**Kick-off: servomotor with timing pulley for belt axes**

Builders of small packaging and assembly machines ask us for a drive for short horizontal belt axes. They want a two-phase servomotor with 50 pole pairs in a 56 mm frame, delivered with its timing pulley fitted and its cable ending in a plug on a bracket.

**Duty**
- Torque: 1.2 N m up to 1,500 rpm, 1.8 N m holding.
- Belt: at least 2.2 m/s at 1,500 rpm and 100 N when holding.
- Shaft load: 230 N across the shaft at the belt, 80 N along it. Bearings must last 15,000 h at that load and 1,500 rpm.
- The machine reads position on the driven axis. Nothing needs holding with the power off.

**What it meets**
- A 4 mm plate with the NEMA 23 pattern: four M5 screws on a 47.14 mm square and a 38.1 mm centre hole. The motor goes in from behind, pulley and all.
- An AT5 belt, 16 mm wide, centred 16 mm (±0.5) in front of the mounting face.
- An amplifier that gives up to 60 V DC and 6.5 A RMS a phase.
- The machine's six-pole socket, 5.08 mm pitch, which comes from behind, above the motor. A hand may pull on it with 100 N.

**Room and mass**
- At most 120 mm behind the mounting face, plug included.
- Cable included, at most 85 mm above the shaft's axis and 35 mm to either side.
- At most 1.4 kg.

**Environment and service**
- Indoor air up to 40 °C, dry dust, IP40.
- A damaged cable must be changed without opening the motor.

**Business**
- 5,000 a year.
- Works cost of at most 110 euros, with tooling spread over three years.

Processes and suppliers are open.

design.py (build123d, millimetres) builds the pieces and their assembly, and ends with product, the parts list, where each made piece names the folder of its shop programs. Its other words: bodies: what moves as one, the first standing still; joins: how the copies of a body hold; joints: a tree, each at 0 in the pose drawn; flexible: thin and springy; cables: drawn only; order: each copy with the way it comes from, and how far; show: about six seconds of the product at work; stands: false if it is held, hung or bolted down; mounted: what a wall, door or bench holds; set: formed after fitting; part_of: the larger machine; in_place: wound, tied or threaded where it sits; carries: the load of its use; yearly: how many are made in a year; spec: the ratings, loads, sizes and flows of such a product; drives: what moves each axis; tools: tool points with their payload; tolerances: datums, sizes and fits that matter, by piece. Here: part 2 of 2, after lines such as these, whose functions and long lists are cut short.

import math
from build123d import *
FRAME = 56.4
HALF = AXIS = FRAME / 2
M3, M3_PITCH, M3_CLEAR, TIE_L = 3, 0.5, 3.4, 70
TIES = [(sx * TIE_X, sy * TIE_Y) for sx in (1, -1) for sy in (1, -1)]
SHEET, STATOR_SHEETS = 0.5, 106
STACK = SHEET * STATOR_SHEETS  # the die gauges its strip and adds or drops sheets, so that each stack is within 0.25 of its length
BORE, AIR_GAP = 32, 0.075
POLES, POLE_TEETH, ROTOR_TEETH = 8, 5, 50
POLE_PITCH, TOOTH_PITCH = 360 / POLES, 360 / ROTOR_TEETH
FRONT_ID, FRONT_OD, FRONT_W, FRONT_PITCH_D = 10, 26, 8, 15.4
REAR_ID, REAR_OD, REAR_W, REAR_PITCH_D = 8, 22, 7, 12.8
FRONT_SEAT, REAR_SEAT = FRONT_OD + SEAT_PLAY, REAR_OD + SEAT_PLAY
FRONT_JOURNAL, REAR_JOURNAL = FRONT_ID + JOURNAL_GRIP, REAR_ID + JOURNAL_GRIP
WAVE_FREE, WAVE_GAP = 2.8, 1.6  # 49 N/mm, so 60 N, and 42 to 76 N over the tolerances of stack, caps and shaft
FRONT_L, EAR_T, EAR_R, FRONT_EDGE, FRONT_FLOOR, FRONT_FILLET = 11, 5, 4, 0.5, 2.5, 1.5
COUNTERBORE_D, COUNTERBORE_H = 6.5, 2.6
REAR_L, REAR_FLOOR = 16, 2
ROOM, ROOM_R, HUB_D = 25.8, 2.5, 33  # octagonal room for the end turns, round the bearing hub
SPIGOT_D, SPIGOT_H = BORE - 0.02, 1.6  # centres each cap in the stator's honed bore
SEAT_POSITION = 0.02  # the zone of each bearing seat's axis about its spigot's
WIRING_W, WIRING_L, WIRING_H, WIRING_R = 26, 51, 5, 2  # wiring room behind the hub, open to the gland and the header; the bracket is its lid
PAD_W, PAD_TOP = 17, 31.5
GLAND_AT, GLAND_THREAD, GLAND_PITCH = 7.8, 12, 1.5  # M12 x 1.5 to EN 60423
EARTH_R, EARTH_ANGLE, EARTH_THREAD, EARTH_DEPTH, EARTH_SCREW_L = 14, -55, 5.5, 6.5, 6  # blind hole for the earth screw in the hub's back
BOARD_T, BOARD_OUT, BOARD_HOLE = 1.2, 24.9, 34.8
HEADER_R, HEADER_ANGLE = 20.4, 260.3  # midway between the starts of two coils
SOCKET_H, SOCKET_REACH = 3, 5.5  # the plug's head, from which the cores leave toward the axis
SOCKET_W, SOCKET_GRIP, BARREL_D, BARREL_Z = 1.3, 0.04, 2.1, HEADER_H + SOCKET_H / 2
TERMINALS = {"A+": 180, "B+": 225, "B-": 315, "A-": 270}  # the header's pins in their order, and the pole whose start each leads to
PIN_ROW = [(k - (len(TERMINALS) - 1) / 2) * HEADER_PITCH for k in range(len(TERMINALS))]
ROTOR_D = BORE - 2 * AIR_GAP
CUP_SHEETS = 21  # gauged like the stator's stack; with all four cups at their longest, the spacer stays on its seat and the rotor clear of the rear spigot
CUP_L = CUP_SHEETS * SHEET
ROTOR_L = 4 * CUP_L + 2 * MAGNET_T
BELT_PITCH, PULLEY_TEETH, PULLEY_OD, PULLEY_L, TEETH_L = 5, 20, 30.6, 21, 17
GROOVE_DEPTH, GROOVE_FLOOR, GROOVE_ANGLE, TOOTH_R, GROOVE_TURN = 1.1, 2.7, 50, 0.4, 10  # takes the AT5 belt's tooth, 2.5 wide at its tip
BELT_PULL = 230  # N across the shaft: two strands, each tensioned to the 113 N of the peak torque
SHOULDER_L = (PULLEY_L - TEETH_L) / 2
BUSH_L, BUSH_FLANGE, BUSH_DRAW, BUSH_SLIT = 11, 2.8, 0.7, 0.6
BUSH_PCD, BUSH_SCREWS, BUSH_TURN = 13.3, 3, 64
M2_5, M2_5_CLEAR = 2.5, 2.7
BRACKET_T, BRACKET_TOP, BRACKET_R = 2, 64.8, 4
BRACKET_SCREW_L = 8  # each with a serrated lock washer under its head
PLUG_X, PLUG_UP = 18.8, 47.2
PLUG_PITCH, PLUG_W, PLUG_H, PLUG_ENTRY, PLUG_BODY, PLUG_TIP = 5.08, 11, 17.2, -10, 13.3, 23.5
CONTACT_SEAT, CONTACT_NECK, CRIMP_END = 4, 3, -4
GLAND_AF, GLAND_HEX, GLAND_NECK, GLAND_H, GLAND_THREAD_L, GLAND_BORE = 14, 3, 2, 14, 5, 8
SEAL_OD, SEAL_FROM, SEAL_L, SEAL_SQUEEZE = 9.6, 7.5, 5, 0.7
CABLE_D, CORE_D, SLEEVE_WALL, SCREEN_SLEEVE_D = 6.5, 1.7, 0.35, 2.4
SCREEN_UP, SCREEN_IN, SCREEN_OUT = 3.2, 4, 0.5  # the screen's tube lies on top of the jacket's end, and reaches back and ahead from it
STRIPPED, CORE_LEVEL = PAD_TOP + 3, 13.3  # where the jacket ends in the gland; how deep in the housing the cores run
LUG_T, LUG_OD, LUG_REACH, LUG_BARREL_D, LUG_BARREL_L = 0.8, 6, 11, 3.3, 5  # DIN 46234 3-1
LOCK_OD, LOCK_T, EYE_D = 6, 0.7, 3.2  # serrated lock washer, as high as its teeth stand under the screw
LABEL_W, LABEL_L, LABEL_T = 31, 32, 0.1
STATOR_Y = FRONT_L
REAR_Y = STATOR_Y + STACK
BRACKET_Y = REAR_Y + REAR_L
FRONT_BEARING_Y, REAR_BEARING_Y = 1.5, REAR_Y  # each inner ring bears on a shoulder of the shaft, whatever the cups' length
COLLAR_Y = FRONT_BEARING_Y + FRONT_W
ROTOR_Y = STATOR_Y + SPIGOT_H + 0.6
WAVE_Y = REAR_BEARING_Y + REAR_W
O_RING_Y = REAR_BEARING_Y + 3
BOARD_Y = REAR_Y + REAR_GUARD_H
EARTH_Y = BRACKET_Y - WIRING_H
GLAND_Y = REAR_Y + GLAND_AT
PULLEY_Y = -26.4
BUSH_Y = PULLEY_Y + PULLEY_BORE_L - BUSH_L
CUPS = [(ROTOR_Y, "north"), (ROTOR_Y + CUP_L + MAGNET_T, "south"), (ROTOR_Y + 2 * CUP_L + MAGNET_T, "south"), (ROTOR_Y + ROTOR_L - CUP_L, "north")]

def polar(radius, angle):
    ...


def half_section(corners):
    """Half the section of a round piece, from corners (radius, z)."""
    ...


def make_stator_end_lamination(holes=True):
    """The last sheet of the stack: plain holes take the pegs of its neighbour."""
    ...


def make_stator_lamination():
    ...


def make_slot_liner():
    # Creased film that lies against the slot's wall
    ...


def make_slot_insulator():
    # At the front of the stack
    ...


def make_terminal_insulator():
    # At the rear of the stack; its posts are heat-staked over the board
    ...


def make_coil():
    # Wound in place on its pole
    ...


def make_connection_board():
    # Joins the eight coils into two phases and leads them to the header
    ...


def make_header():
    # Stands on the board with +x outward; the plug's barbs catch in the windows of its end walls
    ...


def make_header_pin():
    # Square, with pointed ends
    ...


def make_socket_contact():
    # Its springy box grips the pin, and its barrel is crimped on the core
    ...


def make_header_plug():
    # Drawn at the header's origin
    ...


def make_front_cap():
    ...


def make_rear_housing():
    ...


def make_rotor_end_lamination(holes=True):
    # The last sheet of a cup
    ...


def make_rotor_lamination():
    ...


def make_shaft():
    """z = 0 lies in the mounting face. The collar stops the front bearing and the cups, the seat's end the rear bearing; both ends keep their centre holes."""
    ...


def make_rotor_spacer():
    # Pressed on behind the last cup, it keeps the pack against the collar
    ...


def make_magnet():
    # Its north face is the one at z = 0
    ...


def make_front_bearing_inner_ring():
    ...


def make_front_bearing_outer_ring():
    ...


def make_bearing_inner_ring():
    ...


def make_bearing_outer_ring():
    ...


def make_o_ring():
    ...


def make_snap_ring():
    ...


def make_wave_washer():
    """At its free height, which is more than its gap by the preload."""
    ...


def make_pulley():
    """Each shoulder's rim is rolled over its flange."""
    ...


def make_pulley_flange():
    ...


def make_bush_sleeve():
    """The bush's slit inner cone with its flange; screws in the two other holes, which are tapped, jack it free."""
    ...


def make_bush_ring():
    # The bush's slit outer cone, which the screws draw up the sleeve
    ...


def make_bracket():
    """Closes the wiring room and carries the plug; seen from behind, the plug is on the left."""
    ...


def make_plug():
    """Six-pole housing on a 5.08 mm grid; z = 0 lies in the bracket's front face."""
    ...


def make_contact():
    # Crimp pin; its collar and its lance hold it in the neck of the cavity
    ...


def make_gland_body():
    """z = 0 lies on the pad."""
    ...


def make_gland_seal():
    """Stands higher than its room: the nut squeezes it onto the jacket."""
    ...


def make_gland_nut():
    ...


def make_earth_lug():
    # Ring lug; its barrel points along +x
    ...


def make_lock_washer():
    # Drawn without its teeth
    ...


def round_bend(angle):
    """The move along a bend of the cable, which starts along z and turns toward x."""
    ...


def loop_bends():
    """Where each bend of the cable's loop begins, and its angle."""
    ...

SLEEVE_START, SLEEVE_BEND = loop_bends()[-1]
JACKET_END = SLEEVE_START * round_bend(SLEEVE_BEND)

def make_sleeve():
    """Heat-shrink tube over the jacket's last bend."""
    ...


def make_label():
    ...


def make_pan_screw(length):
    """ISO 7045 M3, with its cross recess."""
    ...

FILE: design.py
def make_bush_screw():
    """ISO 4762 M2.5 x 10."""
    with BuildPart() as screw:
        revolve(half_section([(0, -10), (M2_5 / 2 - 0.3, -10), (M2_5 / 2, -9.7), (M2_5 / 2, 0), (2.25, 0), (2.25, 2.25), (2, 2.5), (0, 2.5)]), Axis.Z)
        with BuildSketch(Plane.XY.offset(2.5)):
            RegularPolygon(1, 6, major_radius=False)
        extrude(amount=-1.4, mode=Mode.SUBTRACT)
    return screw.part


# ---------------------------------------------------------------- assembly

def rearward(y, turn=0.0):
    """On the shaft's line at y, with z to the rear."""
    return Location(Plane((0, y, AXIS), x_dir=(-1, 0, 0), z_dir=(0, 1, 0))) * Rot(0, 0, turn)


def forward(y, turn=0.0):
    """On the shaft's line at y, with z to the pulley."""
    return Location(Plane((0, y, AXIS), x_dir=(1, 0, 0), z_dir=(0, -1, 0))) * Rot(0, 0, turn)


def in_cup(y, pole, sheet):
    """A sheet's place in a cup. The keys of all lie in the keyway; south cups are turned over, which sets them half a tooth off the north cups."""
    return rearward(y + sheet * SHEET) if pole == "north" else forward(y + CUP_L - sheet * SHEET, 180)


ON_PAD = Location((0, GLAND_Y, AXIS + PAD_TOP))
IN_WINDOW = rearward(BRACKET_Y) * Pos(-PLUG_X, PLUG_UP)
ON_BOARD = rearward(BOARD_Y + BOARD_T, HEADER_ANGLE) * Pos(HEADER_R, 0)
ON_HUB = rearward(EARTH_Y) * Pos(*polar(EARTH_R, EARTH_ANGLE)) * Rot(0, 0, 90)
CAVITIES = [(sx * PLUG_PITCH / 2, row * PLUG_PITCH) for row in (1, 0, -1) for sx in (1, -1)]

if __name__ == "__main__":
    stator_sheet, rotor_sheet, rotor_end = make_stator_lamination(), make_rotor_lamination(), make_rotor_end_lamination()
    liner, coil, magnet, flange, contact = make_slot_liner(), make_coil(), make_magnet(), make_pulley_flange(), make_contact()
    header_pin, socket = make_header_pin(), make_socket_contact()
    tie_screw, bracket_screw, bush_screw, lock_washer = make_pan_screw(TIE_L), make_pan_screw(BRACKET_SCREW_L), make_bush_screw(), make_lock_washer()
    assembly = Compound(children=[
        rearward(0) * make_front_cap(),  # Front cap-1
        rearward(REAR_Y) * make_rear_housing(),  # Rear housing-1
        *[rearward(STATOR_Y + k * SHEET) * stator_sheet for k in range(STATOR_SHEETS - 1)],  # Stator lamination
        rearward(REAR_Y - SHEET) * make_stator_end_lamination(),  # Stator end lamination-1
        *[rearward(STATOR_Y, k * POLE_PITCH) * liner for k in range(POLES)],  # Slot liner
        forward(STATOR_Y) * make_slot_insulator(),  # Slot insulator-1
        rearward(REAR_Y) * make_terminal_insulator(),  # Terminal insulator-1
        *[rearward(STATOR_Y + STACK / 2, k * POLE_PITCH) * coil for k in range(POLES)],  # Coil
        rearward(BOARD_Y) * make_connection_board(),  # Connection board-1
        ON_BOARD * make_header(),  # Header-1
        *[ON_BOARD * Pos(0, y) * header_pin for y in PIN_ROW],  # Header pin
        ON_BOARD * make_header_plug(),  # Header plug-1
        *[ON_BOARD * Pos(0, y) * socket for y in PIN_ROW],  # Socket contact
        *[forward(COUNTERBORE_H) * Pos(x, y) * Rot(0, 0, 20) * tie_screw for x, y in TIES],  # Tie screw
        rearward(0) * make_shaft(),  # Shaft-1
        *[in_cup(*cup, k) * rotor_sheet for cup in CUPS for k in range(CUP_SHEETS - 1)],  # Rotor lamination
        *[in_cup(*cup, CUP_SHEETS - 1) * rotor_end for cup in CUPS],  # Rotor end lamination
        rearward(ROTOR_Y + CUP_L) * magnet,  # Magnet-1
        forward(ROTOR_Y + ROTOR_L - CUP_L) * magnet,  # Magnet-2
        rearward(ROTOR_Y + ROTOR_L) * make_rotor_spacer(),  # Rotor spacer-1
        rearward(FRONT_BEARING_Y) * make_front_bearing_inner_ring(),  # Front bearing inner ring-1
        rearward(FRONT_BEARING_Y) * make_front_bearing_outer_ring(),  # Front bearing outer ring-1
        rearward(REAR_BEARING_Y) * make_bearing_inner_ring(),  # Bearing inner ring-1
        rearward(REAR_BEARING_Y) * make_bearing_outer_ring(),  # Bearing outer ring-1
        rearward(COLLAR_Y) * make_snap_ring(),  # Snap ring-1
        rearward(O_RING_Y) * make_o_ring(),  # O-ring-1
        rearward(WAVE_Y - (WAVE_FREE - WAVE_GAP) / 2) * make_wave_washer(),  # Wave washer-1
        rearward(PULLEY_Y, GROOVE_TURN) * make_pulley(),  # Pulley-1
        forward(PULLEY_Y + SHOULDER_L) * flange,  # Pulley flange-1
        rearward(PULLEY_Y + SHOULDER_L + TEETH_L) * flange,  # Pulley flange-2
        rearward(BUSH_Y, BUSH_TURN) * make_bush_sleeve(),  # Bush sleeve-1
        rearward(BUSH_Y, BUSH_TURN) * make_bush_ring(),  # Bush ring-1
        *[forward(BUSH_Y, 180 - BUSH_TURN + k * 360 / BUSH_SCREWS) * Pos(BUSH_PCD / 2, 0) * bush_screw for k in range(BUSH_SCREWS)],  # Bush screw
        rearward(BRACKET_Y) * make_bracket(),  # Bracket-1
        *[rearward(BRACKET_Y + BRACKET_T + LOCK_T) * Pos(x, y) * bracket_screw for x, y in TIES],  # Bracket screw
        *[rearward(BRACKET_Y + BRACKET_T) * Pos(x, y) * lock_washer for x, y in TIES],  # Bracket lock washer
        IN_WINDOW * make_plug(),  # Plug-1
        *[IN_WINDOW * Pos(x, y) * contact for x, y in CAVITIES],  # Contact
        ON_PAD * Rot(0, 0, 24) * make_gland_body(),  # Gland body-1
        ON_PAD * Pos(0, 0, SEAL_FROM) * make_gland_seal(),  # Gland seal-1
        ON_PAD * make_gland_nut(),  # Gland nut-1
        ON_HUB * make_earth_lug(),  # Earth lug-1
        ON_HUB * Pos(0, 0, LUG_T) * lock_washer,  # Lock washer-1
        ON_HUB * Pos(0, 0, LUG_T + LOCK_T) * make_pan_screw(EARTH_SCREW_L),  # Earth screw-1
        SLEEVE_START * make_sleeve(),  # Sleeve-1
        Location((0, STATOR_Y + 1 + LABEL_L / 2, FRAME)) * make_label(),  # Label-1
    ])


def copies(name, count, first=1):
    return [f"{name}-{k}" for k in range(first, first + count)]


def put(what, way, travel):
    return {"put": what if isinstance(what, list) else [what], "from": way, "travel": travel}


def lead(d, colour, *way):
    """A cable on the frame through (place, heading) pairs."""
    return {"d": d, "finish": colour, "through": [["frame", [round(v, 3) for v in Vector(p)], [round(v, 4) for v in Vector(h).normalized()]] for p, h in way]}


def seen_from_rear(x, y, along):
    return Vector(-x, along, AXIS + y)


FRONT, REAR, ABOVE, BELOW = [0, -1, 0], [0, 1, 0], [0, 0, 1], [0, 0, -1]
STATOR = copies("Stator lamination", STATOR_SHEETS - 1) + ["Stator end lamination-1"]
CUP = [copies("Rotor lamination", CUP_SHEETS - 1, 1 + k * (CUP_SHEETS - 1)) + [f"Rotor end lamination-{k + 1}"] for k in range(len(CUPS))]
COILS, LINERS, INSULATORS = copies("Coil", POLES), copies("Slot liner", POLES), ["Slot insulator-1", "Terminal insulator-1"]
BEARINGS = [[f"{name} outer ring-1", f"{name} inner ring-1"] for name in ("Front bearing", "Bearing")]
FRONT_BEARING, REAR_BEARING = "ball bearing 6000-2Z/C3, 10 x 26 x 8", "ball bearing 608-2Z/C3, 8 x 22 x 7"
BUSH = "cone clamping bush 8 x 18 x 11, 10 N m"
BRACKET_SCREW = f"pan head screw M3 x {BRACKET_SCREW_L}, cross recess, with captive serrated lock washer, DIN 6900-4"
HEADER = "keyed wire-to-board header, 4 pins at 2.5 mm, 10 A, 125 C"
HEADER_PLUG = "keyed right-angle crimp plug with latches, 4 socket contacts at 2.5 mm for 0.75 mm2, 10 A, 125 C"
PINS, SOCKETS = copies("Header pin", len(PIN_ROW)), copies("Socket contact", len(PIN_ROW))
CORE_STEEL = "electrical steel M400-50A"
GLAND = "EMC cable gland M12 x 1.5, 14 across flats, for 3 to 7 mm"


def stacked(name, sheets, way=FRONT):
    return {"group": name, "steps": [{"put": [sheets[-1]]}, *[put(sheet, way, 2) for sheet in sheets[-2::-1]]]}


def ahead(place):
    """A place on the cable and its heading."""
    return place.position, Plane(place).z_dir


def jacket():
    stations = [start * round_bend(angle * k / steps) for start, angle in loop_bends() for steps in [math.ceil(angle / 12)] for k in range(steps)]
    return lead(CABLE_D, "#45423f rubber", ((0, GLAND_Y, AXIS + STRIPPED), ABOVE), *[ahead(place) for place in (*stations, JACKET_END)])


def in_jacket_end(right, up):
    """A place in the jacket's cut end, as seen from the pulley, and its heading."""
    end, heading = ahead(JACKET_END)
    across = heading.cross(Vector(ABOVE)).normalized()
    return end + across * right + across.cross(heading) * up, heading


def plug_core(colour, cavity, at_jacket, *between):
    """A core from the jacket's end into its contact."""
    x, y = CAVITIES[cavity]
    return lead(CORE_D, colour, in_jacket_end(*at_jacket), *between,
                *[(seen_from_rear(x - PLUG_X, y + PLUG_UP, BRACKET_Y + depth), REAR) for depth in (PLUG_ENTRY + 1, CRIMP_END + 4)])


def screen_sleeve():
    """The thicker tube in which the twisted screen leaves the jacket."""
    middle, _ = in_jacket_end(1, SCREEN_UP)
    return lead(SCREEN_SLEEVE_D, "#b9b3a6 plastic", *[(middle + Vector(REAR) * reach, REAR) for reach in (-SCREEN_IN, SCREEN_OUT)])


def inner_core(colour, in_jacket, at_mouth, lane, *end):
    """A core from the jacket's end in the gland, in its lane across the hub's back, to its terminal."""
    return lead(CORE_D, colour, (seen_from_rear(in_jacket[0], STRIPPED, GLAND_Y + in_jacket[1]), BELOW),
                (seen_from_rear(at_mouth[0], PAD_TOP - GLAND_THREAD_L, GLAND_Y + at_mouth[1]), (-lane / 14, 0.35, -1)),
                (seen_from_rear(lane, EARTH_R, REAR_Y + CORE_LEVEL), (-lane / 16, 0, -1)), *end)


def entering(place, mouth, inside):
    """The straight end of a core, between two points of its terminal."""
    mouth, inside = ((place * Pos(point)).position for point in (mouth, inside))
    return (mouth, inside - mouth), (inside, inside - mouth)


def in_header_plug(name):
    pin = PIN_ROW[list(TERMINALS).index(name)]
    return entering(ON_BOARD, *[(x, pin, BARREL_Z) for x in (-SOCKET_REACH - 0.5, -1)])


def in_lug():
    return entering(ON_HUB, *[(x, 0, LUG_BARREL_D / 2) for x in (LUG_REACH + 0.5, LUG_REACH - 3)])


def band(d, z, size, **more):
    """The band of a diameter on a piece's own axis."""
    return {"at": [0, 0, z], "d": d, "size": size, **more}


def cap_fits(face_z, spigot_z, seat_d, *seat_zs):
    """A cap's stator face and spigot are its datums, and its bearing seat runs true to them."""
    return {"datums": [[0, -(ROOM + HALF) / 2, face_z], [SPIGOT_D / 2, 0, spigot_z]],
            "features": [band(SPIGOT_D, spigot_z, "js6"), *[band(seat_d, z, "JS7", position=SEAT_POSITION) for z in seat_zs]]}


EARTH, SCREEN = "#b5c42a plastic", "white plastic"
A_PLUS, A_MINUS, B_PLUS, B_MINUS = "black plastic", "orange plastic", "red plastic", "#8a3b22 plastic"

product = {
    "name": "Two-phase servomotor, 56 mm frame, with timing pulley",
    "yearly": 5000,
    "pieces": {
        "Front cap": {"folder": "front_cap", "material": "aluminium A380", "finish": "aluminium"},
        "Rear housing": {"folder": "rear_housing", "material": "aluminium A380", "finish": "aluminium",
                         "threads": [*[{"male": False, "d": M3, "pitch": M3_PITCH, "from": [x, y, 0], "to": [x, y, REAR_L]} for x, y in TIES],
                                     {"male": False, "d": M3, "pitch": M3_PITCH, "from": [*polar(EARTH_R, EARTH_ANGLE), REAR_L - WIRING_H],
                                      "to": [*polar(EARTH_R, EARTH_ANGLE), REAR_L - WIRING_H - EARTH_THREAD]},
                                     {"male": False, "d": GLAND_THREAD, "pitch": GLAND_PITCH, "from": [0, PAD_TOP, GLAND_AT], "to": [0, ROOM, GLAND_AT]}]},
        # The laminations are insulated on both faces
        "Stator lamination": {"folder": "stator_lamination", "material": CORE_STEEL, "finish": "#352e2c paint"},
        "Stator end lamination": {"folder": "stator_end_lamination", "material": CORE_STEEL, "finish": "#352e2c paint"},
        "Rotor lamination": {"folder": "rotor_lamination", "material": CORE_STEEL, "finish": "steel"},
        "Rotor end lamination": {"folder": "rotor_end_lamination", "material": CORE_STEEL, "finish": "steel"},
        "Slot liner": {"folder": "slot_liner", "material": "PET", "finish": "white plastic", "flexible": True},
        "Slot insulator": {"folder": "slot_insulator", "material": "PA6-GF30 V0", "finish": "#e8e0c8 plastic"},
        "Terminal insulator": {"folder": "terminal_insulator", "material": "PA6-GF30 V0", "finish": "#e8e0c8 plastic", "set": True},
        # The coils are of enamelled wire, class F, laid by a needle winder
        "Coil": {"folder": "coil", "material": "copper", "finish": "copper", "flexible": True},  # soft wire, until the varnish sets it
        "Connection board": {"folder": "connection_board", "material": "FR4", "finish": "green plastic"},
        "Shaft": {"folder": "shaft", "material": "stainless steel 303", "finish": "stainless steel"},
        "Rotor spacer": {"folder": "rotor_spacer", "material": "aluminium 6061-T6", "finish": "aluminium"},
        "Pulley": {"folder": "pulley", "material": "aluminium 6061-T6", "finish": "aluminium", "set": True},
        "Pulley flange": {"folder": "pulley_flange", "material": "steel DC01", "finish": "zinc steel"},
        "Bracket": {"folder": "bracket", "material": "steel DC01", "finish": "zinc steel"},
        "Magnet": {"bought": "ring magnet NdFeB N45SH 30 x 11.1 x 2.5, oriented along its axis, supplied unmagnetised", "material": "NdFeB", "finish": "nickel", "grams": 11.5},
        "Front bearing inner ring": {"bought": FRONT_BEARING, "material": "bearing steel 100Cr6", "finish": "steel"},
        "Front bearing outer ring": {"bought": FRONT_BEARING, "material": "bearing steel 100Cr6", "finish": "steel"},
        "Bearing inner ring": {"bought": REAR_BEARING, "material": "bearing steel 100Cr6", "finish": "steel"},
        "Bearing outer ring": {"bought": REAR_BEARING, "material": "bearing steel 100Cr6", "finish": "steel"},
        "Snap ring": {"bought": "retaining ring DIN 472 26 x 1.2", "material": "spring steel", "finish": "blackened steel", "flexible": True},
        "O-ring": {"bought": "ORING 21.5x1.5", "material": "rubber FKM"},
        "Wave washer": {"bought": "bearing preload wave washer for a 22 mm seat, 2.8 high, 60 N at 1.6 mm", "material": "spring steel", "finish": "blackened steel", "flexible": True},
        # Tie and bush screws are set with medium threadlocker
        "Tie screw": {"bought": f"pan head screw DIN 7985 M3 x {TIE_L}, cross recess", "material": "steel", "finish": "zinc steel",
                      "threads": [{"male": True, "d": M3, "pitch": M3_PITCH, "from": [0, 0, 20 - TIE_L], "to": [0, 0, -TIE_L]}]},
        "Bracket screw": {"bought": BRACKET_SCREW, "material": "steel", "finish": "zinc steel",
                          "threads": [{"male": True, "d": M3, "pitch": M3_PITCH, "from": [0, 0, -LOCK_T - M3_PITCH], "to": [0, 0, -BRACKET_SCREW_L]}]},
        "Bracket lock washer": {"bought": BRACKET_SCREW, "material": "spring steel", "finish": "zinc steel"},
        "Earth screw": {"bought": f"ISO7045 M3x{EARTH_SCREW_L}"},
        "Lock washer": {"bought": "serrated lock washer DIN 6798 A 3.2", "material": "spring steel", "finish": "zinc steel"},
        "Bush screw": {"bought": "ISO4762 M2.5x10", "finish": "steel"},
        "Bush sleeve": {"bought": BUSH, "material": "steel C45", "finish": "#6f6562 steel"},
        "Bush ring": {"bought": BUSH, "material": "steel C45", "finish": "#6f6562 steel",
                      "threads": [{"male": False, "d": M2_5, "pitch": 0.45, "from": [*at, BUSH_FLANGE + BUSH_DRAW], "to": [*at, BUSH_L]}
                                  for at in [polar(BUSH_PCD / 2, k * 360 / BUSH_SCREWS) for k in range(BUSH_SCREWS)]]},
        "Plug": {"bought": "polarised panel plug housing with key rib, 6 poles on a 5.08 mm grid, 250 V 13 A", "material": "PA6", "finish": "#c4bcae plastic"},
        "Contact": {"bought": "crimp pin contact 1.6 mm for 0.75 mm2, 13 A", "material": "brass", "finish": "tin"},
        "Header": {"bought": HEADER, "material": "PA6-GF30 V0", "finish": "black plastic"},
        "Header pin": {"bought": HEADER, "material": "brass", "finish": "tin"},
        "Header plug": {"bought": HEADER_PLUG, "material": "PA6-GF30 V0", "finish": "white plastic"},
        "Socket contact": {"bought": HEADER_PLUG, "material": "phosphor bronze", "finish": "tin"},
        "Gland body": {"bought": GLAND, "material": "brass", "finish": "nickel",
                       "threads": [{"male": True, "d": GLAND_THREAD, "pitch": GLAND_PITCH, "from": [0, 0, 0], "to": [0, 0, -GLAND_THREAD_L]}]},
        "Gland seal": {"bought": GLAND, "material": "rubber NBR", "finish": "black rubber"},
        "Gland nut": {"bought": GLAND, "material": "brass", "finish": "nickel"},
        "Earth lug": {"bought": "ring terminal DIN 46234 3-1", "material": "copper", "finish": "tin"},
        "Sleeve": {"bought": "heat-shrink tube 9.5 / 4.8", "material": "polyolefin", "finish": "#4a4a4a rubber", "grams": 0.4},
        "Label": {"bought": "self-adhesive polyester rating label 31 x 32", "material": "PET", "finish": "white plastic"},
    },
    # Journals and seats are drawn in the middle of their bands, so js5 and JS7 on the drawn sizes are the bearings' k5 and H7
    "tolerances": {
        "Shaft": {"features": [band(FRONT_JOURNAL, FRONT_BEARING_Y + FRONT_W / 2, "js5"), band(REAR_JOURNAL, REAR_BEARING_Y + REAR_W / 2, "js5")]},
        "Front cap": cap_fits(FRONT_L, FRONT_L + SPIGOT_H / 2, FRONT_SEAT, FRONT_BEARING_Y + FRONT_W / 2),
        "Rear housing": cap_fits(0, -SPIGOT_H / 2, REAR_SEAT, 0, REAR_W),
        **{name: {"features": [band(BORE, SHEET / 2, "H6")]} for name in ("Stator lamination", "Stator end lamination")},
        **{name: {"features": [band(ROTOR_D, SHEET / 2, "h6")]} for name in ("Rotor lamination", "Rotor end lamination")},
    },
    "bodies": {
        "frame": ["Front cap-1", "Rear housing-1"],
        "rotor": ["Shaft-1", *sum(CUP, []), *copies("Magnet", 2), "Rotor spacer-1", *[inner for _, inner in BEARINGS],
                  "Pulley-1", *copies("Pulley flange", 2), "Bush sleeve-1", "Bush ring-1", *copies("Bush screw", BUSH_SCREWS)],
    },
    "joins": [
        *[[a, b, "press"] for stack in (STATOR, *CUP) for a, b in zip(stack, stack[1:])],
        *[[sheet, "Shaft-1", "glue"] for sheet in sum(CUP, [])[2:]],  # retaining compound; the first two sheets lie over the collar's relief
        ["Magnet-1", CUP[0][-1], "glue"], ["Magnet-1", CUP[1][-1], "glue"], ["Magnet-2", CUP[2][0], "glue"], ["Magnet-2", CUP[3][0], "glue"],
        ["Rotor spacer-1", "Shaft-1", "press"],
        *[[inner, "Shaft-1", "press"] for _, inner in BEARINGS],
        *[[coil, insulator, "glue"] for coil in COILS for insulator in INSULATORS],  # wound tight and soaked in varnish
        *[[coil, "Connection board-1", "solder"] for coil in COILS],
        ["Terminal insulator-1", "Connection board-1", "stake"],
        *[[pin, "Connection board-1", "solder"] for pin in PINS], ["Header plug-1", "Header-1", "snap"],
        ["Snap ring-1", "Front cap-1", "snap"],
        ["O-ring-1", "Bearing outer ring-1", "press"],  # it stops the ring turning; along the shaft the balls hold it
        *[["Pulley-1", flange, "stake"] for flange in copies("Pulley flange", 2)],
        ["Bush sleeve-1", "Shaft-1", "press"], ["Bush ring-1", "Pulley-1", "press"],  # both slide on, and grip when the screws draw the cones together
        ["Plug-1", "Bracket-1", "snap"],
        *[[contact, "Plug-1", "snap"] for contact in copies("Contact", len(CAVITIES))],
        ["Label-1", STATOR[STATOR_SHEETS // 3], "glue"],  # it sticks to the paint over 64 sheets
    ],
    "joints": [{"name": "shaft", "type": "hinge", "on": "frame", "moves": "rotor", "at": [0, FRONT_BEARING_Y, AXIS], "axis": FRONT}],
    # Rated: running up to 1,500 rpm on 60 V, on sine currents whose crest is 6.5 A at low speed and 7.2 A there. Peak: holding, with 6.5 A in both phases.
    # With phase advance it runs on to 3,000 rpm, at about half of the rated torque.
    "drives": [{"joint": "shaft", "by": [STATOR[0], CUP[0][0]], "rated": 1.2, "peak": 1.8, "speed": 9000, "brake": False}],
    "tools": [{"on": "Pulley-1", "at": [0, PULLEY_Y + PULLEY_L / 2, AXIS], "payload_kg": BELT_PULL / 10}],
    # Supply: two current-controlled H-bridges in the machine's amplifier, 24 to 60 V DC, 6.5 A RMS a phase at most. Its stop circuit cuts both.
    # Phase A: black and orange, to the poles at 0, 90, 180 and 270 degrees. Phase B: red and brown, to the four between them. Both pass the keyed header.
    # Earth: green-yellow, to its own screw in the wiring room.
    # Screen: in a white sleeve at the plug; its braid, which the gland clamps, is left undrawn
    # The cores are 0.75 mm2, for 125 C; the contacts bear 13 A and the header 10 A.
    # This version has no encoder, brake or fan: the amplifier steps it, or closes the loop through a scale on the driven axis.
    # Insulation class B, 130 C. With 6.5 A in both phases the winding loses 16 W cold; bolted to metal in air of 40 C it settles at 90 to 110 C.
    "cables": [
        jacket(),
        plug_core(EARTH, 0, (-1, 1.7)), plug_core(SCREEN, 1, (1, 1.7), ((23, 58, 77), (-0.6, 0.6, 0.5))),
        plug_core(B_PLUS, 2, (-2, 0)), plug_core(A_PLUS, 3, (2, 0)),
        plug_core(B_MINUS, 4, (-1, -1.7)), plug_core(A_MINUS, 5, (1, -1.7)),
        screen_sleeve(),
        inner_core(A_PLUS, (-1.9, -0.6), (-2.1, 1.2), -4.4, *in_header_plug("A+")),
        inner_core(B_PLUS, (-1.2, 1.6), (-1.1, 2.8), -2.2, *in_header_plug("B+")),
        inner_core(B_MINUS, (0, -2), (0, 1), 0, *in_header_plug("B-")),
        inner_core(A_MINUS, (1.2, 1.6), (1.1, 2.8), 2.2, *in_header_plug("A-")),
        inner_core(EARTH, (1.9, -0.6), (2.1, 1.2), 4.4, *in_lug()),
    ],

    "order": [
        stacked("stack", STATOR),
        {"group": "board", "steps": [{"put": ["Connection board-1"]}, put(["Header-1", *PINS], REAR, 5)]},
        # The posts meet the board before the coils' ends do; they are staked, the ends soldered, and the stator is varnished and honed
        {"group": "stator", "steps": [
            {"put": ["@stack"]}, put(LINERS, REAR, 60), put("Slot insulator-1", FRONT, 10), put("Terminal insulator-1", REAR, 10),
            {"put": COILS, "in_place": "wound"}, put("@board", REAR, 10)]},
        *[stacked(f"cup {k + 1}", sheets, FRONT if pole == "north" else REAR) for k, (sheets, (_, pole)) in enumerate(zip(CUP, CUPS))],
        # Cups 2 and 3 go on turned over. Once the bond has cured, the rotor is ground true between the shaft's centres
        {"group": "rotor", "steps": [
            {"put": ["Shaft-1"]}, put("@cup 1", REAR, 65), put("Magnet-1", REAR, 55), put("@cup 2", REAR, 50), put("@cup 3", REAR, 40),
            put("Magnet-2", REAR, 30), put("@cup 4", REAR, 25), put("Rotor spacer-1", REAR, 15), put(BEARINGS[1], REAR, 10)]},
        {"group": "bush", "steps": [{"put": ["Bush sleeve-1", "Bush ring-1"]}, put(copies("Bush screw", BUSH_SCREWS), FRONT, 15)]},
        {"group": "pulley", "steps": [{"put": ["Pulley-1"]}, put("Pulley flange-1", FRONT, 10), put("Pulley flange-2", REAR, 10), put("@bush", FRONT, 25)]},
        {"group": "cap", "steps": [{"put": ["Front cap-1"]}, put(BEARINGS[0], REAR, 15), put("Snap ring-1", REAR, 10)]},
        # The rotor stands in the nest with the shaft's rear end on an anvil, so that no push goes through the balls
        # A tube presses the cap's bearing on by its inner ring; then the pulley goes on with its bush, and the bush's screws are drawn tight
        {"group": "front end", "steps": [{"put": ["@rotor"]}, put("@cap", FRONT, 40), put("@pulley", FRONT, 25)]},
        {"put": ["Rear housing-1"]},
        put("Wave washer-1", FRONT, 15), put("O-ring-1", FRONT, 15),
        # The rotor goes in unmagnetised, on the guide pin. The closed motor is then magnetised by one pulse of two opposed coils, centred on the rotor, with north toward each end cap
        put("@stator", FRONT, 20), put("@front end", FRONT, 80), put(copies("Tie screw", 4), FRONT, 80),
        # The cores come through the gland and out of the open wiring room, where they take their lug and plug
        put(["Gland body-1", "Gland seal-1", "Gland nut-1"], ABOVE, 15),
        put("Earth lug-1", REAR, 10), put("Lock washer-1", REAR, 10), put("Earth screw-1", REAR, 15), put(["Header plug-1", *SOCKETS], REAR, 10),
        put("Bracket-1", REAR, 10), put(copies("Bracket screw", 4) + copies("Bracket lock washer", 4), REAR, 15),
        put("Plug-1", FRONT, 30), put(copies("Contact", len(CAVITIES)), FRONT, 35),
        put("Sleeve-1", ABOVE, 30),  # it is threaded on the cable before the contacts are crimped, and shrunk now
        put("Label-1", ABOVE, 10),
    ],
    "show": [{"move": {"shaft": 90}, "seconds": 0.7}, {"move": {"shaft": 180}, "seconds": 0.7}, {"move": {"shaft": 900}, "seconds": 2.4}, {"move": {"shaft": 0}, "seconds": 2.2}],
    "carries": [{"on": ["Pulley-1"], "newtons": BELT_PULL}],
    "stands": False,
    "mounted": ["Front cap-1"],
    "part_of": "belt-driven positioning axis",
    "spec": {"grams": 1250,
             "volts": 60, "mates": [["Front cap-1", "NEMA 23"]],
             "loads": [{"on": "Pulley-1", "newtons": BELT_PULL, "way": [0, 0, -1]}, {"on": "Pulley-1", "newtons": 80, "way": REAR}, {"joint": "shaft", "newton_metres": 1.8},
                       {"on": "Bracket-1", "newtons": 100, "way": REAR, "at": [PLUG_X / 2, BRACKET_Y, AXIS + PLUG_UP]}]},  # a hand pulls the mating plug off; put beside the window
}
